A company that rents rehabilitation equipment to hospitals, and to patients recovering at home, needs a continuous passive motion machine for the knee and hip. After joint surgery the patient lies in bed with one leg in the machine, which slowly bends and straightens it for hours. One nurse or carer carries it to the bed, sets it to the patient by hand without tools, and cleans it before the next patient. The thigh support should turn as nearly as possible about the patient's own hip, so that it doesn't rub.

The patient holds a control with a display and a stop key that can be found by feel. If the leg resists, the motion must reverse. If the power fails, the leg must stay where it is. Spilt drinks and wiped-on disinfectant are normal.

It is a middle-priced product. The maker builds metal rehabilitation aids and assembles them by hand. Moulds must be single-cavity, because the yearly number is small.

| Target | Value |
|---|---|
| Yearly volume | 2,000 |
| Leg carried | 20 kg |
| Knee range | -10 to 120° |
| Speed, mean over the full range | adjustable up to 150°/min |
| Thigh length, knee to hip | 340 to 430 mm |
| Lower leg, knee to sole | 300 to 500 mm; refitting the foot support by hand is allowed |
| Foot tilt and foot turn | at least 25° each way |
| Length and width, cords excluded | at most 1,100 x 380 mm |
| Mass | at most 12.5 kg |
| Mains | 100 to 240 V, 45 W, IEC 60320 C14 inlet |
| Safety | IEC 60601-1, class I, type B |

**Design reasoning**

**What the leg asks of the machine**

A 20 kg leg weighs about 200 N. The hard moment is lifting from full extension, where the leg frame is nearly flat and has little leverage. The fast case is 130° in 52 s. Power loss, spills and one-person carrying all bear on the drive.

**Where to put the drive**

| Choice | Option | Verdict |
|---|---|---|
| Drive | Gearmotor at the knee | With the leg straight, 200 N near the middle of an 807 mm span is about 40 N m. That calls for a large reducer on a moving joint beside the patient. Loses. |
| | Carriage in the base, pushing the calf frame | Motor and mains stay in the base. Chosen. |
| Moving the carriage | Toothed belt | The leg can drive it backwards, so it needs a brake. Loses. |
| | Lead screw | Holds without power. Chosen. |
| Thigh support | Fixed to the hip leg | Turns about a pivot at mattress height, well below the patient's hip. Loses. |
| | Own frame on two links | Turns about a moving point in the air near the hip. Chosen. |

Hip legs, lower frames, calf frame and carriage form a slider-crank. Thigh rails, links, lower frames and the calf rails' first 106 mm form a four-bar that steers the thigh.

**Lifting from -10°**

With the longest thigh, the line from hip to calf pivot stands at 15.7°, and the line from there to the carriage pin at 8.8°. With the whole leg on the calf pivot, the carriage needs 200 / (tan 15.7° + tan 8.8°) = 459 N. With the leg at the middle of the calf support, and with frame weight and friction, I estimate 555 N, still to be tested.

The 24 V gearmotor gives 0.6 N m. Through a Tr12 x 3 screw at 38 % efficiency that is 2π x 0.6 x 0.38 / 0.003 = 478 N; after the belt I rate it at 450 N. The current limit allows at most about 720 N. Efficiency below 50 % also means that the leg can't turn the screw.

With the carriage at the hip end, about 700 mm of screw is in compression. On its 8.5 mm core, π²EI/L² gives about 1,080 N. The controller is to reverse at 441 N there, and to allow 650 N only below 10°.

**Screw, carriage and slot**

An in-line motor would reach past the frame's nose. It therefore lies beside the housing and drives the screw 1:1 by an HTD 3M belt. The motor plate slides behind the bearing plate, so the belt is tightened without loosening the bearing.

The acetal carriage runs in an aluminium extrusion on eight PTFE buttons. Its nut floats between rubber cushions. A 4 mm steel blade rises between two rubber lips to the strut pin. At its 10 mm neck, 720 N x 14.5 mm / 67 mm³ = 156 MPa, under half of S355's 355 MPa yield. The pin is 39 mm above the screw and the buttons are only 31.4 mm apart lengthwise, so the carriage tips hard on them. That friction is part of the 555 N, at which a loaded button bears about 9 MPa. Its creep and wear must be tested, and the carriage lengthened if they are too great.

A foam gasket round the slot, and drains in channel and tray, are to keep spills from the electrics.

**Fitting the patient**

Tubes of 16 mm slide in rails of 20 mm. The thigh setting travels 120 mm and the calf setting 163 mm, each ended by a pin in a blind groove. The groove leaves a closed ring for knob or collar to press on. The thigh's groove ends at about 439 mm. If it ran on to 482 mm, the foot would clear the housing by only about 6 mm at 120° with the calf longest too, and a finger could be caught there. As it is, about 27 mm stay free at the foot's lowest tilt.

For short lower legs, the ankle knobs come out and the bow is turned round; the footplate is then taken off and turned to face the knee again. It swivels on a pin with a spring clip, which is drawn by hand and can't shake loose as a hand-tightened screw could.

A bought webbing strap with a cam buckle goes in the box, to hold the nose down. It is looped round the bare frame tube just behind the nose cover, on the side away from the other leg, and pulled tight to the bed frame.

The supports are stiff shells with foam liners, hooked on webbing straps. Toothed cam levers grip the straps, and the shells come off for cleaning.

**Pieces at 2,000 a year**

| Pieces | Material | Process and what it asks |
|---|---|---|
| Base frame, fork arms | 6063-T6 | Bent and powder-coated; one radius per piece |
| Housing | 6063-T6 | Extruded; screw channels and lip grooves come free |
| Leg tubes | 304 stainless | Sawn or bent, most of them welded, polished |
| Links, ankle bow, footplate | 5052 and 6061 | Laser-cut, anodised; the bow is bent |
| Tray, hip plate, blade | Galvanised steel, S355 | Laser-cut |
| Knee halves | PA6-GF30 | Moulded; one mould serves both sides, the rivet hole is drilled |
| Covers, shells, controller | ABS, V0 grade over the electrics | Moulded, with about 1° draft on most walls |
| Calf blocks | A356 | Gravity die-cast, with a sand core for the strut |
| Thigh clamps | A380 | Die-cast |
| Carriage | Acetal | Milled |
| Clips and levers | Acetal | Moulded |
| Mats, cushions, washers | NBR | Die-cut or compression-moulded |

Motor, screw, bearing, belt, medical power supply, inlet, knee sensor, damper and knobs are bought.

**Power, stop and cords**

The supply gives 24 V x 1.9 A = 45.6 W. The motor is limited to 1.65 A and the controller takes up to 0.1 A, together 42 W. Earth has its own stud on the tray.

A potentiometer in the left knee measures the angle, and the motor's encoder checks it. The knee lead is tied at the calf socket, coils down to the hip cover, and runs through a closed side chamber of the housing. The controller's coiled cord has a separate stop core. The stop key, a broken stop core or a knee outside -15 to 126° opens a relay in the motor's supply.

**Assembly and service**

1. Build carriage, screw and housing into one unit, then tension the belt.
2. Rivet tray and hip plate to the frame, screw the housing on, add the fork arms, then wire and fit the covers.
3. Weld the tube frames; bond and rivet them into knees and calf blocks.
4. Pin the leg frame to carriage and fork arms.
5. Add clips, supports, foot and controller, then calibrate against the buffer at the hip end.

The covers unscrew from below for service. A circlip frees the strut pin.

**Check against the brief**

| Target | Verdict |
|---|---|
| 2,000 a year | Met: the busiest single-cavity moulds, for clips and levers, make 6 x 2,000 = 12,000 pieces a year, about 200 h at a minute each |
| 20 kg leg | To be tested: 555 N estimated, above the 450 N rating but within the 650 N allowed for the short lift. The motor's heating over hours of lifts must be worked out; if it is too high, the belt must gear the motor down, and the speed be worked out afresh |
| -10 to 120° | Met; over all thigh lengths the carriage keeps about 6 and 41 mm to its buffers. Thighs over 400 mm need the strap taken in first |
| 150°/min mean | To be tested under load. Even the whole 635 mm travel at the no-load 15 mm/s gives 184°/min |
| Thigh 340 to 430 mm | Met, about 304 to 439 mm |
| Knee to sole 300 to 500 mm | Missed near 300 mm. The foot support covers 300 to 559 mm by hand alone, with bow and footplate turned round for the short end; a swivel screw that needs a hexagon key would end that at 396 mm. But near 300 mm the calf support must come off, and the calf lies on the straps alone. A shorter calf support must be added, at the price of another mould; its length and its hold on the straps have to be worked out |
| Foot tilt and turn 25° | Met, 30° each way |
| 1,100 x 380 mm | Met with the leg frame down, about 970 x 336 mm; with the longest settings and the foot tilted fully forward, about 980 mm long. At 120° the knees lean back over the patient, to about 1,200 mm in all at a middle thigh length and 1,280 mm at the shortest; the buyer must say whether the limit covers that |
| 12.5 kg | About 11 kg estimated; to be weighed |
| 100 to 240 V, 45 W, C14 | Voltage and inlet met. Power to be tested: the controller reverses at 650 N at the latest, where the motor takes 1.65 x 650 / 720 = 1.49 A. With the controller's 0.1 A that is 38.2 W, or about 43 W at the plug at about 88 % efficiency. At the motor's 1.65 A limit the plug can draw 48 W, a miss even for moments: the limit must come down to 1.5 A, which still gives about 655 N and draws about 44 W |
| IEC 60601-1 | To be tested |
| Turning about the patient's hip | Only approximate: the centre wanders by an estimated 65 mm at a middle thigh length and 113 mm at the shortest. Whether the support rubs must be tried on short thighs; if it does, the links' length and pivots must be worked out afresh |
| Leg stays on power loss | Met by the screw: its lead angle is 5.2°, its friction angle about 8° at 38 % efficiency |
| Reversal on resistance | To be tested; the thresholds are firmware |
| Stop key found by feel | To be tried by patients: a 38 x 14 mm bar, 2 mm proud, among 16 x 11 mm keys 0.6 mm proud |
| Spills and disinfectant | To be tested |
| Middle price | Not costed; to be priced before release |

Trade-offs, of which the first and last stay open:

- At the shortest settings and 120°, little weight stays on the nose. The strap to the bed frame must hold it down, and tipping must be tried with it.
- For thighs over 400 mm, the thigh strap must be taken in by 15 mm to clear the hip cover.
- The knee moves more slowly near 120°.
- A broken ground, data or clock core is caught only by firmware; a hardware watchdog that opens the relay must be added.

The model that follows still lacks the shorter calf support and the watchdog, and leaves out the bed strap, which lies in the box. I won't release it before the thigh stop and the bed strap have been tried, nor before the shorter calf support and the watchdog are in, the current limit is lowered and the draw at the plug is measured within 45 W.

design.py (build123d, millimetres) builds the pieces and their assembly, and ends with product, the parts list, where each made piece names the folder of its shop programs. Its other words: bodies: what moves as one, the first standing still; joins: how the copies of a body hold; joints: a tree, each at 0 in the pose drawn; stops: copies that meet at the end of a range; loops: pins that close a linkage; couples: gears, screws, belts and cables; cables: drawn only; order: each copy with the way it comes from, and how far; show: about six seconds of the product at work; edge: stands at a table's edge; in_place: wound, tied or threaded where it sits; carries: the load of its use; yearly: how many are made in a year; spec: the ratings, loads, sizes and flows of such a product; drives: what moves each axis; tools: tool points with their payload; unit: two parts of one bought reducer or screw. Part 1 of 4:

FILE: design.py
"""Continuous passive motion machine for knee and hip.

One lead screw in the base moves a carriage. Hip legs, lower frames, calf frame and carriage form a slider-crank;
the thigh frame follows through two curved links, so that it swings about a place near the patient's hip.
x runs from the hip pivot to the foot; the patient's right is -y.
"""

import math
from functools import cache

from build123d import *


def sin(degrees):
    return math.sin(math.radians(degrees))


def cos(degrees):
    return math.cos(math.radians(degrees))


def tan(degrees):
    return math.tan(math.radians(degrees))


def put(origin, z=(0, 0, 1), x=None):
    """The place at origin whose Z and X point as given."""
    return Plane(origin, x_dir=x, z_dir=z).location


def at(frame, x=0, y=0, z=0):
    return (frame * Pos(x, y, z)).position


def rising(point, slope):
    """The frame of a link that rises toward the foot by slope."""
    return Location(tuple(point), (0, -slope, 0))


def across(frame, x, y, z, way):
    """The place on a link whose Y points up and whose Z points across the machine, toward +y or -y."""
    return frame * put((x, y, z), (0, way, 0), (-way, 0, 0))


def both(*points):
    """Each (x, y) on the right and on the left."""
    return [(x, side * y) for x, y in points for side in SIDES]


SIDES = (-1, 1)
X, Y, Z = Vector(1, 0, 0), Vector(0, 1, 0), Vector(0, 0, 1)
UP, DOWN = (Align.CENTER, Align.CENTER, Align.MIN), (Align.CENTER, Align.CENTER, Align.MAX)
DRAFT, PIN_DRAFT = 1, 0.55

# Base
MAT_T, SHEET_T = 3, 1.5
DECK = MAT_T + SHEET_T
FRAME_D, FRAME_WALL, FRAME_Y = 28, 2, 145
FRAME_Z, RIM_Z = DECK + FRAME_D / 2, DECK + FRAME_D
BASE_X, NOSE_X = 143, 800  # hip end of the base, centre of its nose
HIP_END, NOSE = Pos(BASE_X, 0, 0), Pos(NOSE_X, 0, 0)
FRAME_PATH = ((0, -FRAME_Y), 0, [NOSE_X - BASE_X, (FRAME_Y, 180), NOSE_X - BASE_X])
PLATE_Y, MAT_Y, MAT_W = 152, 149, 30
MAT_PITCH, MAT_GROOVE = 3, 0.8  # the nose mats' fine ribs
HIP_PLATE_T, HEAD_SEAT = 3, 10  # it carries the fork arms; the heads under it are sunk
HIP_L, NOSE_L = 64, 160  # straight lengths of the two covers
PILOT, RIVET_HOLE = 2.8, 4.1  # under the base: for the thread of the 3.5 tapping screws; for their shanks, and the blind rivets
LEDGE_Y, LEDGE_T = 39.5, 5  # the housing's floor is thick where the screws bite
HIP_FRAME_RIVETS = both((16, FRAME_Y), (48, FRAME_Y))  # from the hip end
HIP_HOUSING_SCREWS = both((22, LEDGE_Y), (48, LEDGE_Y))
HIP_COVER_SCREWS = both((32, 122), (32, 68))
NOSE_FRAME_RIVETS = both((-135, FRAME_Y), (-20, FRAME_Y), (FRAME_Y * cos(35), FRAME_Y * sin(35)))  # from the nose's centre
NOSE_HOUSING_SCREWS = both((-135, LEDGE_Y), (40, LEDGE_Y))
NOSE_COVER_SCREWS = both((-98, 123), (45, 103))
TRAY_DRAINS, TRAY_DRAIN_D = both((-122, 49), (60, 49)), 2

# Covers
COVER_WALL, SPINE_Z, WING_Z = 2.5, 52.5, 47
SPINE_Y = (48, 74)  # the spine's flat top, and its foot on the wings
WING = [(112, WING_Z), (142, 44.5), (FRAME_Y + 1, RIM_Z)]
DOME_Z, DOME_R, RAMP_X, RAMP = 62, 490, 26, 9  # the hump over the belt drive
COVER_SLOT, SLOT_ENDS = 10, (155, 851)
EYE_WAY, EYE_WAY_END = 22, 58  # the strut's eye runs into the ramp here
GASKET_X, GASKET_W, GASKET_T = (-156, 62), 8, 1.5  # round the slot, between housing and nose cover, which squeeze it by a third
COVER_BOSS, COVER_BOSS_HOLE = 6, 9

# Housing
HOUSING_X, HOUSING_L, HOUSING_Y, HOUSING_Z, HOUSING_WALL = 152, 726, 45, 49, 2
HOUSING_END = HOUSING_X + HOUSING_L
CHANNEL_Y, GUIDE_Z, SLOT_Y = 18, 44, 6
LIP_Z, LIP_T, LIP_Y, LIP_GAP, LIP_BEAD = 46.5, 1.4, 9, 4.2, 2.6  # the lips keep fingers out, but stay a blade's width apart
LIP_PLAY, LIP_MOUTH = 0.4, 3.6  # of the lip in its groove, and the groove's lead-in
PORTS = [(side * 23.5, z) for z in (12, 39) for side in SIDES]  # M5 screw channels
PORT_DEPTH = 14
DRAINS, DRAIN_D = (230, 620), 5  # what is spilt into the slot leaves through the channel's floor
LEAD_HOLES, LEAD_Y, LEAD_Z = (186, 660), 116, 25  # the knee lead's ways into and out of the left chamber, and through the hip cover
LEAD_HOLE = 10  # passes the lead's JST PH plug

# Drive
AXIS_Z, SCREW_D, LEAD, JOURNAL = 23.5, 12, 3, 8  # Tr12 x 3
END_W, END_Z = 64, (5, 47)  # the plates at the housing's ends
TAIL_T, END_PLATE_T, BEARING_PLATE_T, MOTOR_PLATE_T = 5, 3, 11, 2.5
END_PLATE_Y, BEARING_PLATE_Y = 29.5, 44.5  # their left edges: the motor plate lies behind the bearing plate's overhang
BUFFER_D, BUFFER_T = 32, 1.5  # at both ends of the channel
BEARING_D, BEARING_W, CUP_D, CUP_LIP, SHAFT_WAY = 22, 7, 26, 1, 18  # bearing 608 in its rubber cups
SEAT_X = HOUSING_END + END_PLATE_T
BEARING_X, MOTOR_X, DRIVE_END = SEAT_X + CUP_LIP, SEAT_X - MOTOR_PLATE_T, SEAT_X + BEARING_PLATE_T
TENSION_SCREWS, TENSION_TRAVEL, TENSION_SLOT = [(37.5, -4.5), (37.5, 17.5)], 2, 4.5  # about the screw's axis: between the belt's runs, and above them
PITCH, PULLEY_TEETH, BELT_TEETH, BELT_W = 3, 24, 67, 9  # HTD 3M
PULLEY_HUB, PULLEY_FLANGE, PULLEY_FACE = 7.5, 1.2, 10.3
BELT_X = DRIVE_END + 0.5 + PULLEY_FLANGE + PULLEY_FACE / 2
MOTOR_Y = (BELT_TEETH - PULLEY_TEETH) * PITCH / 2
MOTOR_D, GEARBOX_L, CAN_L, ENCODER_L, MOTOR_PILOT, MOTOR_PCD = 36, 33, 57, 14, 22, 28
MOTOR_SOCKET = (8, -GEARBOX_L - CAN_L - ENCODER_L - 3)  # height and face of the socket behind the encoder
MOTOR_HOLES = [(MOTOR_PCD / 2 * cos(a), MOTOR_PCD / 2 * sin(a)) for a in range(45, 360, 90)]
GLIDE_D, GLIDE_L, GLIDE_PROUD, GLIDE_PLAY = 7, 3, 0.5, 0.6  # PTFE buttons; the play takes up the extrusion's 0.4 each way
CARRIAGE_X, CARRIAGE_W = (-13, 28), 2 * CHANNEL_Y - 0.8  # about the strut pin
CARRIAGE_Z = (DECK + HOUSING_WALL + GLIDE_PROUD, GUIDE_Z - GLIDE_PLAY - GLIDE_PROUD)
NUT_W, NUT_L, CUSHION_SIZE, CUSHION_T, SCREW_WAY = 26, 18, (20, 23), 2, 14
NUT_X = sum(CARRIAGE_X) / 2
POCKET, POCKET_LEAD = (NUT_L + 2 * CUSHION_T - 0.6, NUT_W + 0.2, 4.2), 0.6  # length, width, corner: the cushions are squeezed by 15 %
GLIDES = both((-15.7, 9), (15.7, 9))  # from the nut, on the carriage's top and on its sole
BLADE_T, BLADE_NECK, BLADE_FOOT, BLADE_PINS = 4, 10, 31.5, [(NUT_X + side * 15.5, 37) for side in SIDES]
BLADE_SLOT = BLADE_T + 0.3  # takes the plate as rolled

# Electrics, from the nose's centre
PANEL_X, PANEL_TOP, PANEL_R = -156.7, 42, 1.5  # two tabs bent up from the tray
PANEL_ROOT = PANEL_X + SHEET_T + PANEL_R
INLET_Y, INLET_Z, INLET_CUT, INLET_OFFSET = -94, 25, (47.5, 27.5), 13.5  # IEC 60320 C14 with switch and two fuses
SOCKET_Y, SOCKET_Z, SOCKET_HOLE = 88, 27, 16.2  # GX16 socket
SOCKET_CUP_R, SOCKET_WIRE_PITCH = 3.5, 2.5  # five single wires run from its solder cups to a JST XH plug
PANELS = [(-88, 80), (SOCKET_Y, 36)]  # middle, width
PANEL_RIBS = [INLET_Y + side * 28 for side in SIDES]  # in the nose cover: they back the inlet's tab against the plug's push
SUPPLY_AT, SUPPLY_SIZE, SUPPLY_HOLES = (-55, -80), (76.2, 50.8), both((-34.95, 22.25), (34.95, 22.25))  # 3 x 2 inch frame
BOARD_AT, BOARD_SIZE, BOARD_HOLES = (-81, 85), (94, 64), both((-43, 28), (43, 28))
BOARD_T, STANDOFF_L = 1.6, 8
BOARD_Z = MAT_T + STANDOFF_L
STANDOFFS = [(x + u, y + v) for (x, y), holes in ((SUPPLY_AT, SUPPLY_HOLES), (BOARD_AT, BOARD_HOLES)) for u, v in holes]
BOARD_PLUGS = {"supply": (40, 14), "motor": (33, -22), "encoder": (33, -9), "handset": (-41, 7), "sensor": (-41, -11)}  # no two alike
EARTH_AT, EARTH_WASHER_T = (-110, -58), 0.5
MOUNT_R, MOUNT_ANGLES, MOUNT_Z = 120, (-35, 10, 55), 4.5  # the 24 V leads pass round the belt on these

# Leg frame
RAIL_D, RAIL_WALL, SLIDE_D, BOW_WALL = 20, 1.8, 16, 1.5
THIGH_Y, CALF_Y = 132, 120
KNEE_Y = (THIGH_Y + CALF_Y) / 2
KNEE = Vector(222, 0, 132)
THIGH_SLOPE, CALF_SLOPE, LOWER_SLOPE, FOOT_SLOPE = 3.5, 10.5, 6, -2
THIGH, CALF, LOWER = rising(KNEE, THIGH_SLOPE), rising(KNEE, CALF_SLOPE), rising((161, 0, 69), LOWER_SLOPE)
THIGH_L, BOW_AT, LINK_AT = 226, 213, 190  # from the knee
BLOCK_AT, ANKLE_AT, PIVOT_AT, PIVOT_DROP = 256, 418, 106, 22
STRUT_ANGLE, STRUT_SEAT, STRUT_L, STRUT_R = 35, 35, 260, 100
STRUT_LUG, LUG_RISE, EYE_R = 29.5, 8, 8.5  # the lugs' length keeps the foot off the housing at 120 degrees
STRUT = CALF * Pos(BLOCK_AT, 0, 0) * Rot(0, STRUT_ANGLE, 0)
FOOT = rising(at(CALF, ANKLE_AT), FOOT_SLOPE)
STRUT_EYE = STRUT * Pos(STRUT_L, 0, 0) * Rot(0, -LUG_RISE, 0) * Pos(STRUT_LUG, 0, 0)
STRUT_PIN, CALF_PIVOT = at(STRUT_EYE), at(CALF, PIVOT_AT, 0, -PIVOT_DROP)
LINK_TOP, LINK_FOOT = at(THIGH, -LINK_AT), at(LOWER)
STRUT_LEG = STRUT_L - STRUT_R - STRUT_SEAT
STRUT_PATH = ((STRUT_SEAT, -CALF_Y), 0, [STRUT_LEG, (STRUT_R, 90), 2 * (CALF_Y - STRUT_R), (STRUT_R, 90), STRUT_LEG])
BOW_DEPTH, BOW_R, BOW_ANGLE, BOW_START = 92, 70, 65, 5
BOW_LEG = (BOW_DEPTH - BOW_R * (1 - cos(BOW_ANGLE))) / sin(BOW_ANGLE)
BOW_BOTTOM = 2 * (THIGH_Y - BOW_LEG * cos(BOW_ANGLE) - BOW_R * sin(BOW_ANGLE))
BOW_PATH = ((BOW_START * cos(BOW_ANGLE) - THIGH_Y, -BOW_START * sin(BOW_ANGLE)), -BOW_ANGLE,
            [BOW_LEG - BOW_START, (BOW_R, BOW_ANGLE), BOW_BOTTOM, (BOW_R, BOW_ANGLE), BOW_LEG - BOW_START])
LUG_T, LUG_GAP = 4, 4.6

# Pivots
PIVOT_D, BUSH_D, BUSH_FLANGE, END_PLAY = 9.95, 12, 1, 0.1
LINK_Y, BOSS_D, BARREL_D, CAP_D, CAP_T = 148, 14, 22, 16, 4
LINK_L = (LINK_FOOT - LINK_TOP).length
LUG_Y = 121  # outer face of the lug under the calf rail
JOURNAL_L = LUG_T + BUSH_FLANGE + 2 * END_PLAY

# Hip
ARM_D, ARM_FLAT, ARM_Y, ARM_OFFSET, ARM_R, ARM_ANGLE = 18, 10, 147, 50, 60, 35
ARM_X, ARM_FLAT_X, ARM_SCREWS = (-9, 32, 202), 16, (158, 175, 192)  # tip, first bend and end; the flats' end; the screws under it
ARM_SEAT_X, ARM_SEAT_W, ARM_SEAT_T, FLAT_CUTTER = 147, 16, 2, 10  # a flat under the arm's tail lies on a packing, so that it can't roll
HIP = Vector(0, 0, DECK + ARM_D / 2)
ARM_SLANT = (ARM_OFFSET - 2 * ARM_R * (1 - cos(ARM_ANGLE))) / sin(ARM_ANGLE)
ARM_TAIL = ARM_X[2] - ARM_X[1] - 2 * ARM_R * sin(ARM_ANGLE) - ARM_SLANT * cos(ARM_ANGLE)
ARM_PATH = ((ARM_X[0], 0), 0, [ARM_X[1] - ARM_X[0], (ARM_R, ARM_ANGLE), ARM_SLANT, (ARM_R, -ARM_ANGLE), ARM_TAIL])
SADDLE_T, SLEEVE_PILOT, SLEEVE_HEAD, SLEEVE_FLATS, SLEEVE_THREAD = 1.6, 4, 3.5, 13, 13
SLEEVE_L = BUSH_FLANGE + SLIDE_D + SADDLE_T + 0.8 + SLEEVE_PILOT
LOWER_X, CLAMP_AT, CLAMP_D, CLAMP_L, CLAMP_BOSS = (-66, 120), -49, 27, 34, 19  # from the link's foot
MITRE = at(LOWER, LOWER_X[1])
RISER_L = (CALF_PIVOT - MITRE).length
RISER_SLOPE = X.get_angle(CALF_PIVOT - MITRE)
KINK = RISER_SLOPE - LOWER_SLOPE
RISER_WAY, RISER_WALL = 16.4, 5  # the thick wall makes up for the hip leg's way through it
LEG_END, LEG_R, LEG_TOE = 93, 32, 10
LEG_WALL, LEG_GROOVE = 2.5, 1.5  # hip legs and calf slides: the stop pin's groove is blind, so knob and collar press on a closed ring
LEG_TURN = LEG_R * tan((90 - LOWER_SLOPE) / 2)
LEG_PATH = ((LEG_END, 0), 180, [LEG_END + LINK_FOOT.X / cos(LOWER_SLOPE) - LEG_TURN, (LEG_R, 90 - LOWER_SLOPE),
                               LINK_FOOT.Z - LINK_FOOT.X * tan(LOWER_SLOPE) - HIP.Z + LEG_TOE - LEG_TURN])
LEG_EYE = at(LOWER.inverse(), *HIP)
THIGH_TRAVEL = (-55, 65)  # about 304 to 439 from the knee to the patient's hip; further out, the foot would come too near the housing at 120 degrees
CALF_TRAVEL = (-82, 81)
STOP_D, STOP_L, STOP_SLOT, STOP_PLAY = 4, 6, 4.4, 0.3  # pins and grooves that end the travels
STOP_HEAD = LEG_GROOVE - SLIDE_D / 2 - STOP_PLAY - STOP_L  # a stop pin's outer end, from the tube's axis
SLIDE_L, SLIDE_NOSE = 266, 10  # calf slide, behind and beyond the ankle

# Knee, from its middle plane
KNEE_R, KNEE_EDGE, KNEE_GAP, KNEE_RIM, KNEE_HUB, KNEE_BORE = 25, 24.8, 0.5, 12.5, 6, 10.1
SOCKET_D, SOCKET_L, SOCKET_AXIS, RAIL_START, RIVET_AT = 26, 52, THIGH_Y - KNEE_Y, 27, 42
KNEE_SCREWS = [(-16.5, 0), (16.5, 0)]
TIE_AT, TIE_TURN = 34, 70  # the knee lead is tied under the left calf socket, on its inner side
KNEE_COVER_H, SENSOR_COVER_H, SHIM_T, KNEE_FLANGE = 7, 13, 0.3, 1.5
UNIT_Z = KNEE_HUB + SHIM_T + KNEE_FLANGE  # seat of the sensor and the damper

# Calf block, from where the axes of rail and strut meet
BLOCK_X, BLOCK_SEAT, BLOCK_PIN, COLLAR_D = (-17, 36, 55), 32, -11, 24  # sleeve's start, collar's start and end
BLOCK_SOCKET, STRUT_RIVET, PINCH_AT, PINCH_Y, SLIT = 56, 46, (46.5, 14), 11, 3
RAIL_BORE, SLIDE_BORE = RAIL_D + 0.1, SLIDE_D + 0.1

# Clips, straps and supports
CLIP_R, CLIP_L, CHEEK_T, CLIP_PIN_Z, CLIP_MOUTH, PEG_D = 12.5, 46, 3.5, 21, 18.6, 4
LEVER_W, LEVER_REACH, LEVER_DROOP = 38, 22, 3
TEETH, TOOTH_FIRST, TOOTH_PITCH, TOOTH_H, BITE = 5, -6, 6, 0.8, 0.45  # the lever's teeth, in degrees round the rail; the first passes centre as it shuts
THIGH_CLIP, CALF_CLIPS = -155, (96, 210)
STRAP_W, STRAP_T, ROD_D, ROD_L = 30, 1.5, 5, 35
THIGH_TAIL, KNEE_TAIL, SHIN_TAIL, FLARE = 54, 86, 60, 40
SUPPORT_R, SUPPORT_T, LINER_T, SUPPORT_CORNER = 95, 2.5, 5, 5  # a stiff shell with a foam liner
HOOK_Y, HOOK_W, HOOK_REACH, HOOK_GAP = 45, 14, 6, 1.2  # hooks under the shell pinch the strap's edges, which come out for washing
THIGH_HOOKS, CALF_HOOKS = both((THIGH_CLIP, 1)), [(CALF_CLIPS[0], 1), *both((CALF_CLIPS[1], 1))]  # strap, and which edge of it
# The buckles set the supports' height: for a thigh over 400, the thigh strap is taken in by 15, and then clears the hip cover at -10 degrees
THIGH_SUPPORT = [(-235, -16), (-83, -16), (-122, -78), (-224, -78)]  # side view: top edge, then bottom
CALF_SUPPORT = [(62, -12), (233, -12), (254, -66), (90, -66)]

# Foot, from the ankle: depths toward the sole, heights toward the toes
ANKLE_Y, BOW_T, BOW_W, BOW_BEND = 78, 4, 44, 16
ANKLE_D, DISC_T, FRICTION_T, ANKLE_BLOCK_L = 36, 8, 1, 42
ANKLE_BLOCK_Y = ANKLE_Y + BOW_T + DISC_T + FRICTION_T
TILT, TILT_PIN_D, TILT_PIN_R, TRACK_W, TRACK_DEPTH, ANKLE_PIN, ANKLE_PIN_L = 30, 6, 12, 6.4, 6, -12, 8
SOLE_X, PAD_T, FOOTPLATE_T, WASHER_T = 60, 10, 4, 1.6
PLATE_X = SOLE_X + PAD_T
BOW_X = PLATE_X + FOOTPLATE_T + WASHER_T
TURN, TURN_R = 30, 30  # the curved slot
SWIVEL_D, SWIVEL_L, SWIVEL_HOLE, SWIVEL_BACK, SWIVEL_WIRE, SWIVEL_SHIM = 6, 16, 1.6, 3.2, 1.5, 2  # the footplate's clevis pin, and the spring clip that is drawn by hand
PLATE_OUTLINE, PAD_OUTLINE = [(-30, 42), (138, 56)], [(-36, 50), (143, 53)]  # heel and toe: height, radius
CUP_WALL, CUP_RIM, HEEL_R = 8, [(-88, 88), (-45, 46), (30, PAD_T)], 22
HOLDER_W, HOLDER_D, HOLDER_H, HOLDER_WALL, HOLDER_Z = 68, 39, 72, 1.8, 55
HOLDER_RIVETS = (18, 56)

# Hand controller
HANDSET_OUTLINE = [(31, 0), (31, 92), (42, 118), (42, 187)]
SHELL_H, SHELL_WALL, HANDSET_BOARD_Z = 16, 2.4, 4
HANDSET_SCREWS = [(side * x, y) for x, y in ((22, 12), (33, 176)) for side in SIDES]
HANDSET_POSTS = [(0, 39), (0, 75), (0, 112)]
KEY_X, STOP_KEY_Y = 11, 84
KEYS, KEY_SIZE = [(side * KEY_X, y) for y in (30, 48, 66) for side in SIDES], (16, 11)
STOP_KEY_SIZE, STOP_SWITCHES = (38, 14), [(side * KEY_X, STOP_KEY_Y) for side in SIDES]  # a wide, high bar that is found by feel
DISPLAY_Y, DISPLAY_SIZE, WINDOW_SIZE, WINDOW_T = 146, (56, 38), (58, 40), 1
CARD_W, CARD_L, CORD_HOLE, HANDSET_PLUG_Y = 25, 32, 8, 16
CARD_PINS_Y = 172  # the reader's pins come through the board beyond the display

# Cords
MAINS_D, HANDSET_CORD_D, KNEE_LEAD_D = 6.5, 4.2, 3
PLUG_CORD = (0, 48, 25)  # where the cord leaves the angled plug
MAINS_PLUG = put((662, -203, 45), (2, 2, 0.6), (-1, 1, 0))


# Shapes that several pieces share

def turned(profile):
    """A solid about Z from its (radius, height) corners."""
    with BuildPart() as solid:
        with BuildSketch(Plane.XZ):
            Polygon(*profile, align=None)
        revolve(axis=Axis.Z)
    return solid.part


def ring(bore, outside, height):
    return turned([(bore / 2, 0), (outside / 2, 0), (outside / 2, height), (bore / 2, height)])


def taper(diameter, start, end, draft=DRAFT):
    """A round pin along Z that has its diameter at start and narrows toward end; a negative draft widens it."""
    return turned([(0, start), (diameter / 2, start), (diameter / 2 - abs(end - start) * tan(draft), end), (0, end)])


def rod(diameter, start, way, length):
    return Solid.make_cylinder(diameter / 2, length, Plane(start, z_dir=way))


def slab(corners, plane, reach):
    """An outline drawn out to both sides of its plane."""
    with BuildPart() as solid:
        with BuildSketch(plane):
            Polygon(*corners, align=None)
        extrude(amount=reach, both=True)
    return solid.part


def drafted(start, end, draft=DRAFT, reach=40):
    """The room between two end faces that lean in above and below z = 0."""
    lean = reach * tan(draft)
    return slab([(start, 0), (start + lean, -reach), (end - lean, -reach), (end, 0), (end - lean, reach), (start + lean, reach)], Plane.XZ, 2 * reach)


def course(start, heading, steps):
    """A centre line in XY: a number is a straight, (radius, degrees) a bend, to the left if positive."""
    edges, here = [], Vector(start)
    for step in steps:
        way = X.rotate(Axis.Z, heading)
        if isinstance(step, tuple):
            radius, angle = step
            end = here + way.rotate(Axis.Z, angle / 2) * 2 * radius * abs(sin(angle / 2))
            edges.append(Edge.make_tangent_arc(here, way, end))
            heading += angle
        else:
            end = here + way * step
            edges.append(Edge.make_line(here, end))
        here = end
    return Wire(edges)


def bent_tube(path, diameter, wall=0):
    line = course(*path)
    with BuildPart() as tube:
        with BuildSketch(Plane(line @ 0, x_dir=Z, z_dir=line % 0)):
            Circle(diameter / 2)
            if wall:
                Circle(diameter / 2 - wall, mode=Mode.SUBTRACT)
        sweep(path=line)
    return tube.part


def straight_tube(start, end, diameter=RAIL_D, wall=RAIL_WALL):
    with BuildPart() as tube:
        with BuildSketch(Plane.YZ.offset(start)):
            Circle(diameter / 2)
            Circle(diameter / 2 - wall, mode=Mode.SUBTRACT)
        extrude(amount=end - start)
    return tube.part


def sole(outline, inset=0):
    """Heel and toe circles on Y, joined by their tangents."""
    (heel, small), (toe, large) = [(y, radius - inset) for y, radius in outline]
    lean = math.degrees(math.asin((large - small) / (toe - heel)))
    (x0, y0), (x1, y1) = [(radius * cos(lean), y - radius * sin(lean)) for y, radius in ((heel, small), (toe, large))]
    with BuildSketch() as shape:
        with BuildLine():
            ThreePointArc((-x0, y0), (0, heel - small), (x0, y0))
            Line((x0, y0), (x1, y1))
            ThreePointArc((x1, y1), (0, toe + large), (-x1, y1))
            Line((-x1, y1), (-x0, y0))
        make_face()
    return shape.sketch


def arc_slot(radius, middle, half_angle, width):
    with BuildSketch() as slot:
        with BuildLine(mode=Mode.PRIVATE) as line:
            CenterArc((0, 0), radius, middle - half_angle, 2 * half_angle)
        SlotArc(line.edge(), width)
    return slot.sketch


def stop_slot(pin, travel):
    """Middle and overall length of the slot in which a stop pin runs."""
    return pin + sum(travel) / 2, abs(travel[1] - travel[0]) + STOP_D


LEG_SLOT = stop_slot(CLAMP_AT, THIGH_TRAVEL)
SLIDE_SLOT = stop_slot(BLOCK_AT + BLOCK_PIN - ANKLE_AT, [-end for end in CALF_TRAVEL])


# Base

FRAME_HOLES = HIP_FRAME_RIVETS + [(x + NOSE_X - BASE_X, y) for x, y in NOSE_FRAME_RIVETS]
HOUSING_HOLES = [(x + start - HOUSING_X, y) for start, screws in ((BASE_X, HIP_HOUSING_SCREWS), (NOSE_X, NOSE_HOUSING_SCREWS)) for x, y in screws]
HIP_HOLES = HIP_FRAME_RIVETS + HIP_HOUSING_SCREWS + HIP_COVER_SCREWS
NOSE_HOLES = NOSE_FRAME_RIVETS + NOSE_HOUSING_SCREWS + NOSE_COVER_SCREWS
ARM_HOLES = both(*[(x - BASE_X, ARM_Y - ARM_OFFSET) for x in ARM_SCREWS])


def make_base_frame():
    with BuildPart() as frame:
        add(bent_tube(FRAME_PATH, FRAME_D, FRAME_WALL))
        with Locations(*FRAME_HOLES):
            Cylinder(RIVET_HOLE / 2, FRAME_D, align=DOWN, mode=Mode.SUBTRACT)
    return frame.part


def housing_section():
    """The carriage's channel between two closed chambers; the left one carries the knee lead"""
    floor, roof, web = DECK + HOUSING_WALL, HOUSING_Z - HOUSING_WALL, CHANNEL_Y + HOUSING_WALL
    side, guide = HOUSING_Y - HOUSING_WALL, LIP_Y + 3
    ledge = 2 * LEDGE_Y - side
    with BuildSketch() as chamber:
        Polygon((web, floor), (ledge - 3, floor), (ledge, DECK + LEDGE_T), (side, DECK + LEDGE_T), (side, roof), (web, roof), align=None)
        fillet(chamber.vertices(), 1)
    with BuildSketch() as section:
        Polygon((0, DECK), (HOUSING_Y, DECK), (HOUSING_Y, HOUSING_Z), (SLOT_Y, HOUSING_Z), (SLOT_Y, GUIDE_Z), (guide, GUIDE_Z),
                (guide, roof), (CHANNEL_Y, roof), (CHANNEL_Y, floor), (0, floor), align=None)
        fillet(section.vertices().group_by(Axis.X)[-1], 3)
        add(chamber.sketch, mode=Mode.SUBTRACT)
        with Locations(*PORTS[1::2]):
            Circle(4.1)
            Circle(2.1, mode=Mode.SUBTRACT)
            Polygon((0, 0), (5, -5 * tan(30)), (5, 5 * tan(30)), align=None, mode=Mode.SUBTRACT)
        with Locations((0, LIP_Z)):
            Rectangle(2 * LIP_Y, LIP_T, mode=Mode.SUBTRACT)
        with Locations((LIP_Y, LIP_Z)):
            Circle(LIP_BEAD / 2, mode=Mode.SUBTRACT)
        mirror(about=Plane.YZ)
    return section.sketch


def make_housing():
    with BuildPart() as housing:
        with BuildSketch(Plane.YZ):
            add(housing_section())
        extrude(amount=HOUSING_L, dir=X)
        for y, z in PORTS:
            add([rod(5, (0, y, z), X, PORT_DEPTH), rod(5, (HOUSING_L, y, z), -X, PORT_DEPTH)], mode=Mode.SUBTRACT)
        add([rod(PILOT, (x, y, DECK), Z, LEDGE_T) for x, y in HOUSING_HOLES], mode=Mode.SUBTRACT)
        add([rod(LEAD_HOLE, (x - HOUSING_X, HOUSING_Y, LEAD_Z), -Y, HOUSING_WALL) for x in LEAD_HOLES], mode=Mode.SUBTRACT)
        add([rod(DRAIN_D, (x - HOUSING_X, 0, DECK), Z, HOUSING_WALL) for x in DRAINS], mode=Mode.SUBTRACT)
        with Locations(*[put((HOUSING_L, side * LIP_Y, LIP_Z), -X) for side in SIDES]):
            Cone(LIP_MOUTH / 2, 0, LIP_MOUTH / 2, align=UP, mode=Mode.SUBTRACT)
    return housing.part


def lip_section():
    with BuildSketch() as section:
        with Locations(((LIP_GAP / 2 + LIP_Y) / 2, 0)):
            Rectangle(LIP_Y - LIP_GAP / 2, LIP_T - LIP_PLAY)
        with Locations((LIP_Y, 0)):  # the bead that the housing holds
            Circle((LIP_BEAD - LIP_PLAY) / 2)
    return section.sketch


def make_slot_lip():
    with BuildPart() as lip:
        with BuildSketch(Plane.YZ):
            add(lip_section())
        extrude(amount=HOUSING_L / 2, both=True)
    return lip.part


def tray_floor():
    rear = PANEL_ROOT + SHEET_T
    with BuildSketch() as floor:
        with BuildLine():
            Polyline((0, PLATE_Y), (rear, PLATE_Y), (rear, -PLATE_Y), (0, -PLATE_Y))
            ThreePointArc((0, -PLATE_Y), (PLATE_Y, 0), (0, PLATE_Y))
        make_face()
        fillet(floor.vertices().group_by(Axis.X)[0], 4)
        for y, width in PANELS:
            with Locations((rear, y)):
                Rectangle(2 * SHEET_T, width)
        for points, diameter in ((NOSE_HOLES, RIVET_HOLE), (STANDOFFS, 4.2), ([EARTH_AT], 4), (TRAY_DRAINS, TRAY_DRAIN_D)):
            with Locations(*points):
                Circle(diameter / 2, mode=Mode.SUBTRACT)
    return floor.sketch


def tray_panels():
    """The two upright tabs, in y and z."""
    with BuildSketch() as panels:
        for y, width in PANELS:
            with Locations((y, PANEL_TOP)):
                Rectangle(width, PANEL_TOP - DECK - PANEL_R, align=(Align.CENTER, Align.MAX))
        fillet(panels.vertices().group_by(Axis.Y)[-1], 3)
        with Locations((INLET_Y, INLET_Z)):
            RectangleRounded(*INLET_CUT, 1, mode=Mode.SUBTRACT)
        with Locations((SOCKET_Y, SOCKET_Z)):
            Circle(SOCKET_HOLE / 2, mode=Mode.SUBTRACT)
    return panels.sketch


def make_tray():
    with BuildPart() as tray:
        with BuildSketch(Plane.XY.offset(MAT_T)):
            add(tray_floor())
        extrude(amount=SHEET_T)
        with BuildSketch(Plane.YZ.offset(PANEL_ROOT)):
            for y, width in PANELS:
                with Locations((y, DECK - SHEET_T / 2)):
                    Rectangle(width, SHEET_T)
        revolve(axis=Axis((PANEL_ROOT, 0, DECK + PANEL_R), Y), revolution_arc=90)
        with BuildSketch(Plane.YZ.offset(PANEL_X)):
            add(tray_panels())
        extrude(amount=SHEET_T)
    return tray.part


def hip_plate_blank():
    with BuildPart() as blank:
        with BuildSketch():
            RectangleRounded(HIP_L, 2 * PLATE_Y, 4, align=(Align.MIN, Align.CENTER))
            with Locations(*HIP_HOLES):
                Circle(RIVET_HOLE / 2, mode=Mode.SUBTRACT)
            with Locations(*ARM_HOLES):
                Circle(5.5 / 2, mode=Mode.SUBTRACT)
        extrude(amount=HIP_PLATE_T)
    return blank.part


def make_hip_plate():
    with BuildPart() as plate:
        add(hip_plate_blank())
        with Locations(*HIP_HOLES, *ARM_HOLES):
            Cylinder(HEAD_SEAT / 2, HIP_PLATE_T - SHEET_T, align=UP, mode=Mode.SUBTRACT)
    return plate.part


def make_hip_mat():
    with BuildPart() as mat:
        with BuildSketch():
            with Locations((HIP_L / 2, 0)):
                RectangleRounded(HIP_L - 12, 2 * MAT_Y, 4)
            with Locations(*HIP_HOUSING_SCREWS, *HIP_COVER_SCREWS, *ARM_HOLES):
                Circle(5.5, mode=Mode.SUBTRACT)
            with Locations(*HIP_FRAME_RIVETS):
                SlotOverall(18, 9, rotation=90, mode=Mode.SUBTRACT)
        extrude(amount=DECK - HIP_PLATE_T)
    return mat.part


def make_nose_mat():
    """A strip under the left frame tube, ribbed on both faces; the right one is the same, turned over."""
    inner, rear, turn = MAT_Y - MAT_W, 8 - NOSE_L, 15
    with BuildPart() as mat:
        with BuildSketch():
            with BuildLine():
                outer_arc, inner_arc = [CenterArc((0, 0), radius, 90, -turn) for radius in (MAT_Y, inner)]
                Polyline((0, MAT_Y), (rear, MAT_Y), (rear, inner), (0, inner))
                Line(outer_arc @ 1, inner_arc @ 1)
            make_face()
            with Locations(*NOSE_FRAME_RIVETS):
                SlotOverall(18, 9, rotation=90, mode=Mode.SUBTRACT)
            with Locations(*NOSE_COVER_SCREWS[:2]):
                SlotOverall(18, 9, rotation=90, mode=Mode.SUBTRACT)
        extrude(amount=MAT_T / 2, both=True)
        with BuildSketch(Plane.XZ):
            with Locations(*both(*[(x, MAT_T / 2) for x in range(rear + MAT_PITCH, round(MAT_Y * sin(turn)) - 1, MAT_PITCH)])):
                RegularPolygon(MAT_GROOVE, 4)
        extrude(amount=-PLATE_Y, mode=Mode.SUBTRACT)
    return mat.part


def wing_section(wall):
    """Half the section of a cover above the frame tube; with a wall, that of the room under it."""
    (crease, top), (shoulder, high), (rim, low) = WING
    with BuildSketch() as section:
        Polygon((0, low), (rim - wall, low), (shoulder - 0.7 * wall, high - wall), (crease, top - wall), (0, top - wall), align=None)
        fillet(section.vertices().sort_by(Axis.X)[-2], 9 - wall)
    return section.sketch


def cover_body(start, end, spine_end, wall):
    """A straight length of cover: wings, spine, and what lies between the frame tubes."""
    inner = FRAME_Y - FRAME_D / 2 - 0.3
    well = [(inner - 0.4, DECK), (inner, FRAME_Z + 6), (inner + 8, RIM_Z)]
    spine = [(SPINE_Y[1], WING_Z - wall), (SPINE_Y[0], SPINE_Z - wall)]
    with BuildPart() as body:
        with BuildSketch(Plane.YZ.offset(start)):
            add(wing_section(wall))
            Polygon((0, DECK), *well, (0, RIM_Z), align=None)
            mirror(about=Plane.YZ)
        extrude(amount=end - start, dir=X)
        with BuildSketch(Plane.YZ.offset(start)):
            Polygon(*spine, *[(-y, z) for y, z in spine[::-1]], align=None)
        extrude(amount=spine_end - start, dir=X)
    return body.part


def beyond_end(x, way):
    """What lies outside a cover's drafted end wall."""
    return slab([(x, DECK), (x - way * 60 * tan(DRAFT), DECK + 60), (x + way * 30, DECK + 60), (x + way * 30, DECK)], Plane.XZ, 180)


def notch(x, y, width, top):
    """An opening in an end wall, open below."""
    flare = width / 2 + top * tan(DRAFT)
    return slab([(y - flare, 0), (y + flare, 0), (y + width / 2, top), (y - width / 2, top)], Plane.YZ.offset(x), 5)


def cover_slot(start, end):
    with BuildPart() as slot:
        with BuildSketch(Plane.XY.offset(WING_Z)):
            with Locations(((start + end) / 2, 0)):
                SlotOverall(end - start, COVER_SLOT)
        extrude(amount=10, taper=DRAFT)
    return slot.part


def cover_bosses(points, room):
    with BuildPart() as bosses:
        with Locations(*points):
            add(taper(COVER_BOSS, DECK, DOME_Z, -PIN_DRAFT))
            add(taper(PILOT, DECK, DECK + COVER_BOSS_HOLE, PIN_DRAFT), mode=Mode.SUBTRACT)
        add(room + rod(4 * NOSE_L, (0, 0, 0), Z, RIM_Z + 1), mode=Mode.INTERSECT)
    return bosses.part


@cache
def nose_body(wall):
    with BuildPart() as hump:
        with BuildSketch(Plane.YZ):
            with Locations((0, DOME_Z - DOME_R)):
                Circle(DOME_R - wall)
            with Locations((0, WING_Z - wall - 4)):
                Rectangle(FRAME_Y - 14, DOME_Z, align=Align.MIN, mode=Mode.INTERSECT)
        revolve(axis=Axis.Z)
        with Locations(rising((RAMP_X, 0, SPINE_Z), RAMP) * Pos(0, 0, -wall)):
            Box(500, 400, 200, align=UP, mode=Mode.SUBTRACT)
        with BuildSketch(Plane.XY.offset(SPINE_Z - wall)):
            RectangleRounded(2 * (EYE_WAY_END + wall), EYE_WAY + 2 * wall, 3 + wall)
        extrude(amount=DOME_Z - SPINE_Z, taper=-3, mode=Mode.SUBTRACT)
    with BuildPart() as body:
        add(cover_body(-NOSE_L, 0, RAMP_X + 16, wall))
        with BuildSketch(Plane.YZ):
            add(wing_section(wall))
        revolve(axis=Axis((0, 0, 0), -Z), revolution_arc=180)
        add(hump.part)
        add(beyond_end(wall - NOSE_L, -1), mode=Mode.SUBTRACT)
    return body.part


def panel_rib(y):
    """It hangs from the cover's roof behind the inlet's tab, with a lead-in at its tip"""
    back = PANEL_X + SHEET_T + 0.1
    with BuildPart() as rib:
        for z, start, end, thick in ((33, 2, 4, 1.5), (36, 0.2, 7, 1.65), (WING_Z, 0, 18, 2.1)):
            with BuildSketch(Plane.XY.offset(z)):
                with Locations((back + start, y)):
                    Rectangle(end - start, thick, align=(Align.MIN, Align.CENTER))
        loft(ruled=True)
        add(nose_body(COVER_WALL / 2), mode=Mode.INTERSECT)
    return rib.part


def make_nose_cover():
    with BuildPart() as cover:
        add(nose_body(0))
        add(nose_body(COVER_WALL), mode=Mode.SUBTRACT)
        add(cover_bosses(NOSE_COVER_SCREWS, nose_body(COVER_WALL / 2)))
        add([panel_rib(y) for y in PANEL_RIBS])
        for opening in ((0, 2 * HOUSING_Y + 0.6, HOUSING_Z + 0.3), (INLET_Y, 52.2, INLET_Z + 15.8), (SOCKET_Y, 26, SOCKET_Z + 12.5)):
            add(notch(-NOSE_L, *opening), mode=Mode.SUBTRACT)
        add(cover_slot(-NOSE_L - 10, SLOT_ENDS[1] - NOSE_X), mode=Mode.SUBTRACT)
    return cover.part


def make_slot_gasket():
    """It keeps what is spilt into the slot out of the electrics."""
    start, end = GASKET_X
    inner, outer, ear = SLOT_Y + 1, SLOT_Y + 1 + GASKET_W, HOUSING_Y - 4
    half = [(end, outer), (start + GASKET_W, outer), (start + GASKET_W, ear), (start, ear), (start, inner), (end - GASKET_W, inner)]
    with BuildPart() as gasket:
        with BuildSketch() as outline:
            Polygon(*half, *[(x, -y) for x, y in half[::-1]], align=None)
            fillet(outline.vertices(), 2)
        extrude(amount=GASKET_T)
    return gasket.part


@cache
def hip_body(wall):
    with BuildPart() as body:
        add(cover_body(0, HIP_L, HIP_L, wall))
        add([beyond_end(wall, -1), beyond_end(HIP_L - wall, 1)], mode=Mode.SUBTRACT)
        if not wall:  # the shallow recess round the slot's end
            with BuildSketch(Plane.XY.offset(SPINE_Z)):
                with Locations((HIP_L, 0)):
                    RectangleRounded(88, 44, 10)
            extrude(amount=-0.7, mode=Mode.SUBTRACT)
    return body.part


def hip_cover_moulding():
    with BuildPart() as cover:
        add(hip_body(0))
        add(hip_body(COVER_WALL), mode=Mode.SUBTRACT)
        add(cover_bosses(HIP_COVER_SCREWS, hip_body(COVER_WALL / 2)))
        add(notch(HIP_L, 0, 2 * HOUSING_Y + 0.6, HOUSING_Z + 0.3), mode=Mode.SUBTRACT)
        add([notch(0, side * (ARM_Y - ARM_OFFSET), ARM_D + 1, DECK + ARM_D + 0.5) for side in SIDES], mode=Mode.SUBTRACT)
        add(cover_slot(SLOT_ENDS[0] - BASE_X, HIP_L + 10), mode=Mode.SUBTRACT)
    return cover.part


LEAD_ENTRY = Pos(HIP_L, LEAD_Y, DECK) * Rot(0, -DRAFT, 0) * put((0, 0, LEAD_Z - DECK), X)  # on the hip cover's drafted end wall


def make_hip_cover():
    with BuildPart() as cover:
        add(hip_cover_moulding())
        with Locations(LEAD_ENTRY):
            Cylinder(LEAD_HOLE / 2, 3 * COVER_WALL, mode=Mode.SUBTRACT)
    return cover.part


def make_fork_arm():
    """The right arm; the left one is the same, turned over."""
    tail = ARM_X[2] - ARM_SEAT_X
    with BuildPart() as arm:
        add(bent_tube(ARM_PATH, ARM_D))
        with BuildSketch():
            with Locations(*both((ARM_FLAT_X - 15, (ARM_FLAT + FLAT_CUTTER) / 2))):
                SlotCenterToCenter(30, FLAT_CUTTER)
            with Locations(*[(x, ARM_OFFSET) for x in ARM_SCREWS]):
                Circle(5 / 2)
        extrude(amount=ARM_D, both=True, mode=Mode.SUBTRACT)
        with BuildSketch(Plane.XZ.offset(-ARM_OFFSET)):
            with Locations(*both((ARM_X[2], (ARM_D + FLAT_CUTTER) / 2 - ARM_SEAT_T))):
                SlotCenterToCenter(2 * tail, FLAT_CUTTER)
        extrude(amount=ARM_D, both=True, mode=Mode.SUBTRACT)
        with Locations(put((0, ARM_FLAT / 2, 0), Y)):
            CounterBoreHole(6.2 / 2, 10 / 2, SLEEVE_PILOT, ARM_FLAT)
    return arm.part


def make_arm_seat():
    with BuildPart() as seat:
        with BuildSketch():
            with Locations((ARM_SEAT_X + 0.5, 0)):
                RectangleRounded(ARM_X[2] - ARM_SEAT_X, ARM_SEAT_W, 2, align=(Align.MIN, Align.CENTER))
            with Locations(*[(x, 0) for x in ARM_SCREWS]):
                Circle(5.5 / 2, mode=Mode.SUBTRACT)
        extrude(amount=ARM_SEAT_T)
    return seat.part


# Drive

END_HOLES = [(y, z - AXIS_Z) for y, z in PORTS]  # about the screw's axis
CLINCH_M6, CLINCH_M4 = (8.7, 11, 4), (5.4, 7.9, 2)  # shank, body, height
SINK_M5 = 11.2  # ISO 10642
END_MIDDLE, END_H = sum(END_Z) / 2 - AXIS_Z, END_Z[1] - END_Z[0]


def make_tail_block():
    with BuildPart() as block:
        with BuildSketch():
            with Locations((0, END_MIDDLE)):
                RectangleRounded(END_W, END_H, 2)
            Circle(10 / 2, mode=Mode.SUBTRACT)
        extrude(amount=-TAIL_T)
        with Locations(*END_HOLES):
            CounterSinkHole(5.5 / 2, SINK_M5 / 2, counter_sink_angle=90)
    return block.part


def make_end_plate():
    """It ends the channel, and takes the bearing's thrust toward the hip."""
    with BuildPart() as plate:
        with BuildSketch():
            with Locations((0, END_MIDDLE)):
                RectangleRounded(2 * END_PLATE_Y, END_H, 2)
            Circle(SHAFT_WAY / 2, mode=Mode.SUBTRACT)
            with Locations(*END_HOLES):
                Circle(5.5 / 2, mode=Mode.SUBTRACT)
        extrude(amount=END_PLATE_T)
    return plate.part


def make_end_buffer():
    return ring(SHAFT_WAY, BUFFER_D, BUFFER_T)


def make_bearing_plate():
    """Its seat opens toward the end plate. Its own screws stay tight while the belt is set."""
    with BuildPart() as plate:
        with Locations((-END_W / 2, END_MIDDLE)):
            Box(END_W / 2 + BEARING_PLATE_Y, END_H, BEARING_PLATE_T, align=(Align.MIN, Align.CENTER, Align.MIN))
        with Locations(put((0, 0, 0), -Z)):
            CounterBoreHole(SHAFT_WAY / 2, CUP_D / 2, BEARING_W + 2 * CUP_LIP)
        with Locations(*[(x, y, BEARING_PLATE_T) for x, y in END_HOLES]):
            CounterSinkHole(5.5 / 2, SINK_M5 / 2, counter_sink_angle=90)
        with BuildSketch():
            with Locations(*TENSION_SCREWS):
                SlotCenterToCenter(TENSION_TRAVEL, TENSION_SLOT)
        extrude(amount=BEARING_PLATE_T, mode=Mode.SUBTRACT)
    return plate.part


def make_motor_plate():
    """It slides behind the bearing plate to tighten the belt."""
    nose, top, edge = AXIS_Z - END_Z[0], TENSION_SCREWS[1][1] + 7, END_PLATE_Y + TENSION_TRAVEL / 2
    with BuildPart() as plate:
        with BuildSketch():
            with BuildLine():
                FilletPolyline((MOTOR_Y, nose), (BEARING_PLATE_Y, nose), (BEARING_PLATE_Y, top), (edge, top), (edge, -nose), (MOTOR_Y, -nose), radius=2)
                ThreePointArc((MOTOR_Y, -nose), (MOTOR_Y + nose, 0), (MOTOR_Y, nose))
            make_face()
            with Locations(*TENSION_SCREWS):
                Circle(CLINCH_M4[0] / 2, mode=Mode.SUBTRACT)
            with Locations((MOTOR_Y, 0)):
                Circle(MOTOR_PILOT / 2 + 0.1, mode=Mode.SUBTRACT)
                with Locations(*MOTOR_HOLES):
                    Circle(3.2 / 2, mode=Mode.SUBTRACT)
        extrude(amount=MOTOR_PLATE_T)
    return plate.part


def make_bearing_cup():
    high = CUP_LIP + BEARING_W / 2 - 0.2
    return turned([(SHAFT_WAY / 2, 0), (CUP_D / 2, 0), (CUP_D / 2, high), (BEARING_D / 2 - 0.15, high),
                   (BEARING_D / 2 - 0.15, CUP_LIP + 0.15), (SHAFT_WAY / 2, CUP_LIP + 0.15)])


def make_nut_cushion():
    with BuildPart() as cushion:
        with BuildSketch():
            RectangleRounded(*CUSHION_SIZE, 2)
            Circle(SCREW_WAY / 2, mode=Mode.SUBTRACT)
        extrude(amount=CUSHION_T)
    return cushion.part


GLIDE_R = GLIDE_D / 2 + 0.04
GLIDE_BUTTON = [(0, 0), (GLIDE_R - 0.3, 0), (GLIDE_R, 0.3), (GLIDE_R, GLIDE_L - 0.3), (GLIDE_R - 0.3, GLIDE_L), (0, GLIDE_L)]


def make_glide_button():
    return turned(GLIDE_BUTTON)


def make_motor_pad():
    with BuildPart() as pad:
        with BuildSketch():
            RectangleRounded(40, 20, 2)
        extrude(amount=1.2)  # the motor squeezes it to 1
    return pad.part

def make_carriage():
    low, top = CARRIAGE_Z
    with BuildPart() as carriage:
        with BuildSketch(Plane.XY.offset(low)):
            with Locations((NUT_X, 0)):
                RectangleRounded(CARRIAGE_X[1] - CARRIAGE_X[0], CARRIAGE_W, 2)
        extrude(amount=top - low)
        with BuildSketch(Plane.XY.offset(AXIS_Z - POCKET[1] / 2)):
            with Locations((NUT_X, 0)):
                RectangleRounded(*POCKET)
        extrude(amount=top, mode=Mode.SUBTRACT)
        chamfer(carriage.faces().sort_by(Axis.Z)[-1].inner_wires()[0].edges(), POCKET_LEAD)
        with Locations(*[(NUT_X + x, y, z) for x, y in GLIDES for z in CARRIAGE_Z]):
            Cylinder(GLIDE_D / 2, 2 * (GLIDE_L - GLIDE_PROUD), mode=Mode.SUBTRACT)
        with Locations((NUT_X, 0, BLADE_FOOT)):
            Box(60, BLADE_SLOT, top, align=UP, mode=Mode.SUBTRACT)
        add(rod(SCREW_WAY, (CARRIAGE_X[0], 0, AXIS_Z), X, 60), mode=Mode.SUBTRACT)
        add([rod(4, (x, -CHANNEL_Y, z), Y, 2 * CHANNEL_Y) for x, z in BLADE_PINS], mode=Mode.SUBTRACT)
    return carriage.part


def make_blade():
    """It bridges the nut and rises through the slot to the strut pin."""
    (rear, front), top, bridge = CARRIAGE_X, GUIDE_Z - 0.5, AXIS_Z + NUT_W / 2 + 0.5
    rear, front = rear + 0.5, front - 0.5
    left, right = NUT_X - POCKET[0] / 2 - 0.5, NUT_X + POCKET[0] / 2 + 0.5
    with BuildPart() as blade:
        with BuildSketch() as outline:
            Polygon((rear, BLADE_FOOT), (left, BLADE_FOOT), (left, bridge), (right, bridge), (right, BLADE_FOOT), (front, BLADE_FOOT), (front, top),
                    (0, HOUSING_Z - 1), (0, STRUT_PIN.Z), (-EYE_R, STRUT_PIN.Z), (-BLADE_NECK, HOUSING_Z - 1), (rear, top), align=None)
            with Locations((0, STRUT_PIN.Z)):
                Circle(EYE_R)
            fillet(outline.vertices().filter_by_position(Axis.Y, 0, STRUT_PIN.Z - 1), 2)
            with Locations((0, STRUT_PIN.Z)):
                Circle(10 / 2, mode=Mode.SUBTRACT)
            with Locations(*BLADE_PINS):
                Circle(4 / 2, mode=Mode.SUBTRACT)
        extrude(amount=BLADE_T / 2, both=True)
    return blade.part


def make_insulating_sheet():
    with BuildPart() as sheet:
        with BuildSketch():
            RectangleRounded(SUPPLY_SIZE[0] + 12, SUPPLY_SIZE[1] + 12, 3)
            with Locations(*SUPPLY_HOLES):
                Circle(4.5 / 2, mode=Mode.SUBTRACT)
        extrude(amount=0.5)
    return sheet.part


# Hip linkage

def make_hip_leg():
    middle, length = LEG_SLOT
    with BuildPart() as leg:
        add(bent_tube(LEG_PATH, SLIDE_D, LEG_WALL))
        with Locations((LEG_EYE.X, LEG_EYE.Z)):
            Cylinder(BUSH_D / 2, 2 * SLIDE_D, mode=Mode.SUBTRACT)
        with BuildSketch(Plane.XZ.offset(SLIDE_D / 2 - LEG_GROOVE)):
            with Locations((middle, 0)):
                SlotOverall(length, STOP_SLOT)
        extrude(amount=SLIDE_D / 2, mode=Mode.SUBTRACT)
    return leg.part


def make_hip_saddle():
    """The spacer between hip leg and fork arm; its rim rests on the mattress."""
    with BuildPart() as saddle:
        add(taper(2 * HIP.Z, 0, 2 * SADDLE_T))
        with Locations((0, 0, SADDLE_T + SLIDE_D / 2)):
            Cylinder(SLIDE_D / 2, 40, rotation=(90, 0, 0), mode=Mode.SUBTRACT)
        with Locations((0, HIP.Z + 1, SADDLE_T)):  # relief for the leg's bend
            Box(30, 10, 10, align=UP, mode=Mode.SUBTRACT)
        with Locations((0, 0, 2 * SADDLE_T)):
            CounterBoreHole(10.2 / 2, BUSH_D / 2 + 0.1, SADDLE_T)
    return saddle.part


HIP_SLEEVE = [(2.5, -SLEEVE_HEAD), (CAP_D / 2 - 0.4, -SLEEVE_HEAD), (CAP_D / 2, 0.4 - SLEEVE_HEAD), (CAP_D / 2, 0), (PIVOT_D / 2, 0), (PIVOT_D / 2, SLEEVE_L - 0.3),
              (PIVOT_D / 2 - 0.3, SLEEVE_L), (3, SLEEVE_L), (3, SLEEVE_L - SLEEVE_THREAD), (2.5, SLEEVE_L - SLEEVE_THREAD)]


def make_hip_sleeve():
    """The hip's journal: its end stands in the fork arm, and a spanner holds its head."""
    with BuildPart() as sleeve:
        add(turned(HIP_SLEEVE))
        Box(2 * CAP_D, SLEEVE_FLATS, 3 * SLEEVE_L, mode=Mode.INTERSECT)
    return sleeve.part


def make_lower_tube():
    with BuildPart() as tube:
        add(straight_tube(LOWER_X[0], LOWER_X[1] + RAIL_D))
        split(bisect_by=Plane((LOWER_X[1], 0, 0), z_dir=(cos(KINK / 2), 0, sin(KINK / 2))), keep=Keep.BOTTOM)
        add(rod(6.5, (CLAMP_AT, -RAIL_D, 0), Y, 2 * RAIL_D), mode=Mode.SUBTRACT)  # the knob's way in, from either side
        add(rod(STOP_D, (CLAMP_AT, 0, 0), -Z, RAIL_D), mode=Mode.SUBTRACT)
    return tube.part


def make_riser():
    way = Vector(cos(KINK), 0, -sin(KINK))
    with BuildPart() as riser:
        add(straight_tube(-RAIL_D, RISER_L - 5, wall=RISER_WALL))
        split(bisect_by=Plane((0, 0, 0), z_dir=(cos(KINK / 2), 0, -sin(KINK / 2))), keep=Keep.TOP)
        add(rod(BARREL_D, (RISER_L, -RAIL_D, 0), Y, 2 * RAIL_D), mode=Mode.SUBTRACT)
        add(rod(RISER_WAY, way * -10, way, 50), mode=Mode.SUBTRACT)  # the hip leg passes here at short settings
    return riser.part


def journal(shoulder):
    """Corners of a pivot's journal, from its shoulder to the mouth of its M6 hole."""
    top = shoulder + JOURNAL_L
    return [(PIVOT_D / 2, shoulder), (PIVOT_D / 2, top - 0.4), (PIVOT_D / 2 - 0.4, top), (3, top)]


BOSS_SHOULDER = LINK_Y - BUSH_FLANGE - END_PLAY - THIGH_Y
BARREL_SHOULDER = THIGH_Y - LUG_Y - BUSH_FLANGE - END_PLAY
PIVOT_BOSS = [(3, 7.5), (BOSS_D / 2, 7.5), (BOSS_D / 2, BOSS_SHOULDER), *journal(BOSS_SHOULDER)]
PIVOT_BARREL = [(2.5, -10), (BARREL_D / 2 - 0.5, -10), (BARREL_D / 2, -9.5), (BARREL_D / 2, BARREL_SHOULDER), *journal(BARREL_SHOULDER), (3, 4), (2.5, 4)]
PIVOT_CAP = [(3.2, 0), (CAP_D / 2, 0), (CAP_D / 2, CAP_T - 0.7), (CAP_D / 2 - 0.7, CAP_T), (6.72, CAP_T), (3.2, CAP_T - 3.52)]  # seat for ISO 10642 M6


def make_pivot_boss():
    with BuildPart() as boss:
        add(turned(PIVOT_BOSS))
        Cylinder(RAIL_D / 2, 2 * BOSS_D, rotation=(0, 90, 0), mode=Mode.SUBTRACT)
    return boss.part


def make_pivot_barrel():
    return turned(PIVOT_BARREL)


def make_pivot_cap():
    return turned(PIVOT_CAP)


def thigh_clamp_body():
    with BuildPart() as body:
        Cylinder(CLAMP_D / 2, CLAMP_L, rotation=(0, 90, 0))
        chamfer(body.edges().filter_by(GeomType.CIRCLE), 0.8)
        add(taper(13, CLAMP_BOSS, 0, -1.5))
        add(drafted(-CLAMP_L / 2, CLAMP_L / 2, 1.5), mode=Mode.INTERSECT)
    return body.part


def make_thigh_clamp():
    with BuildPart() as clamp:
        add(thigh_clamp_body())
        Cylinder(RAIL_BORE / 2, CLAMP_L, rotation=(0, 90, 0), mode=Mode.SUBTRACT)
        add([rod(STOP_D, (0, 0, 0), -Y, CLAMP_D), rod(6, (0, 0, 0), Z, CLAMP_BOSS)], mode=Mode.SUBTRACT)
    return clamp.part


def make_link():
    small, large = 13, 15
    with BuildPart() as link:
        with BuildSketch():
            with BuildLine():
                top = CenterArc((0, 0), small, 120, 188)
                foot = CenterArc((LINK_L, 0), large, 40, -172)
                back = ThreePointArc(top @ 0, (21, 25.5), (60, 39.5))  # low, under the thigh buckle's lever
                TangentArc(back @ 1, foot @ 0, tangent=back % 1)
                ThreePointArc(top @ 1, (74, 16), foot @ 1)
            make_face()
            with Locations((0, 0), (LINK_L, 0)):
                Circle(BUSH_D / 2, mode=Mode.SUBTRACT)
        extrude(amount=LUG_T / 2, both=True)
    return link.part


# Thigh and calf frames: holes are (place from the knee, diameter, 1 above or -1 below)

THIGH_HOLES = [(-RIVET_AT, RIVET_HOLE, -1), (THIGH_CLIP, PEG_D + 0.2, 1), (-BOW_AT, 3, -1)]
CALF_HOLES = [(RIVET_AT, RIVET_HOLE, -1), (BLOCK_AT + BLOCK_PIN, STOP_D, -1), *[(x, PEG_D + 0.2, 1) for x in CALF_CLIPS]]
THIGH_RAIL, CALF_RAIL = (-THIGH_L, -RAIL_START), (RAIL_START, BLOCK_AT + BLOCK_SEAT)


def rail(ends, holes):
    with BuildPart() as tube:
        add(straight_tube(*ends))
        add([rod(diameter, (x, 0, 0), Z * way, RAIL_D) for x, diameter, way in holes], mode=Mode.SUBTRACT)
    return tube.part


def make_thigh_rail():
    return rail(THIGH_RAIL, THIGH_HOLES)


def make_calf_rail():
    return rail(CALF_RAIL, CALF_HOLES)


def make_cross_bow():
    with BuildPart() as bow:
        add(bent_tube(BOW_PATH, SLIDE_D, BOW_WALL))
        with Locations((-THIGH_Y, 0), (THIGH_Y, 0)):
            Cylinder(RAIL_D / 2, 2 * SLIDE_D, mode=Mode.SUBTRACT)
    return bow.part


def make_calf_lug():
    top, eye = PIVOT_DROP - RAIL_D / 2, 11
    with BuildPart() as lug:
        with BuildSketch():
            with BuildLine():
                Polyline((eye, 0), (eye + 2, top), (-eye - 2, top), (-eye, 0))
                ThreePointArc((-eye, 0), (0, -eye), (eye, 0))
            make_face()
            Circle(BUSH_D / 2, mode=Mode.SUBTRACT)
        extrude(amount=LUG_T / 2, both=True)
    return lug.part


def make_strut():
    with BuildPart() as strut:
        add(bent_tube(STRUT_PATH, RAIL_D, RAIL_WALL))
        with Locations(*both((STRUT_RIVET, CALF_Y))):
            Cylinder(RIVET_HOLE / 2, RAIL_D, align=DOWN, mode=Mode.SUBTRACT)
    return strut.part


def make_strut_lug():
    with BuildPart() as lug:
        with BuildSketch():
            Circle(EYE_R)
            Rectangle(STRUT_LUG - 6, 2 * EYE_R, align=(Align.MAX, Align.CENTER))
            with Locations((-STRUT_LUG, 0)):
                Circle(RAIL_D / 2, mode=Mode.SUBTRACT)
            Circle(JOURNAL / 2 + 0.1, mode=Mode.SUBTRACT)
        extrude(amount=LUG_T)
    return lug.part


def grooved(radius, start, width):
    """Corners of a DIN 471 groove and of the shaft's end beyond it."""
    end = start + width + 1.2
    return [(radius, start), (round(radius) - 0.2, start), (round(radius) - 0.2, start + width), (radius, start + width), (radius, end - 0.4), (radius - 0.4, end)]


PIN_GRIP = LUG_GAP + 2 * LUG_T + 0.6  # with room for the welded lugs to stray
STRUT_PIN_SHAPE = [(0, -2), (5.6, -2), (6, -1.6), (6, 0), (3.98, 0), *grooved(3.98, PIN_GRIP, 0.9), (0, PIN_GRIP + 2.1)]
KNEE_GRIP = 2 * (KNEE_HUB + SHIM_T) + END_PLAY
KNEE_BUSH = [(3.25, -KNEE_FLANGE), (8, -KNEE_FLANGE), (8, 0), (4.98, 0), *grooved(4.98, KNEE_GRIP, 1.1), (3.25, KNEE_GRIP + 2.3)]


def make_strut_pin():
    return turned(STRUT_PIN_SHAPE)
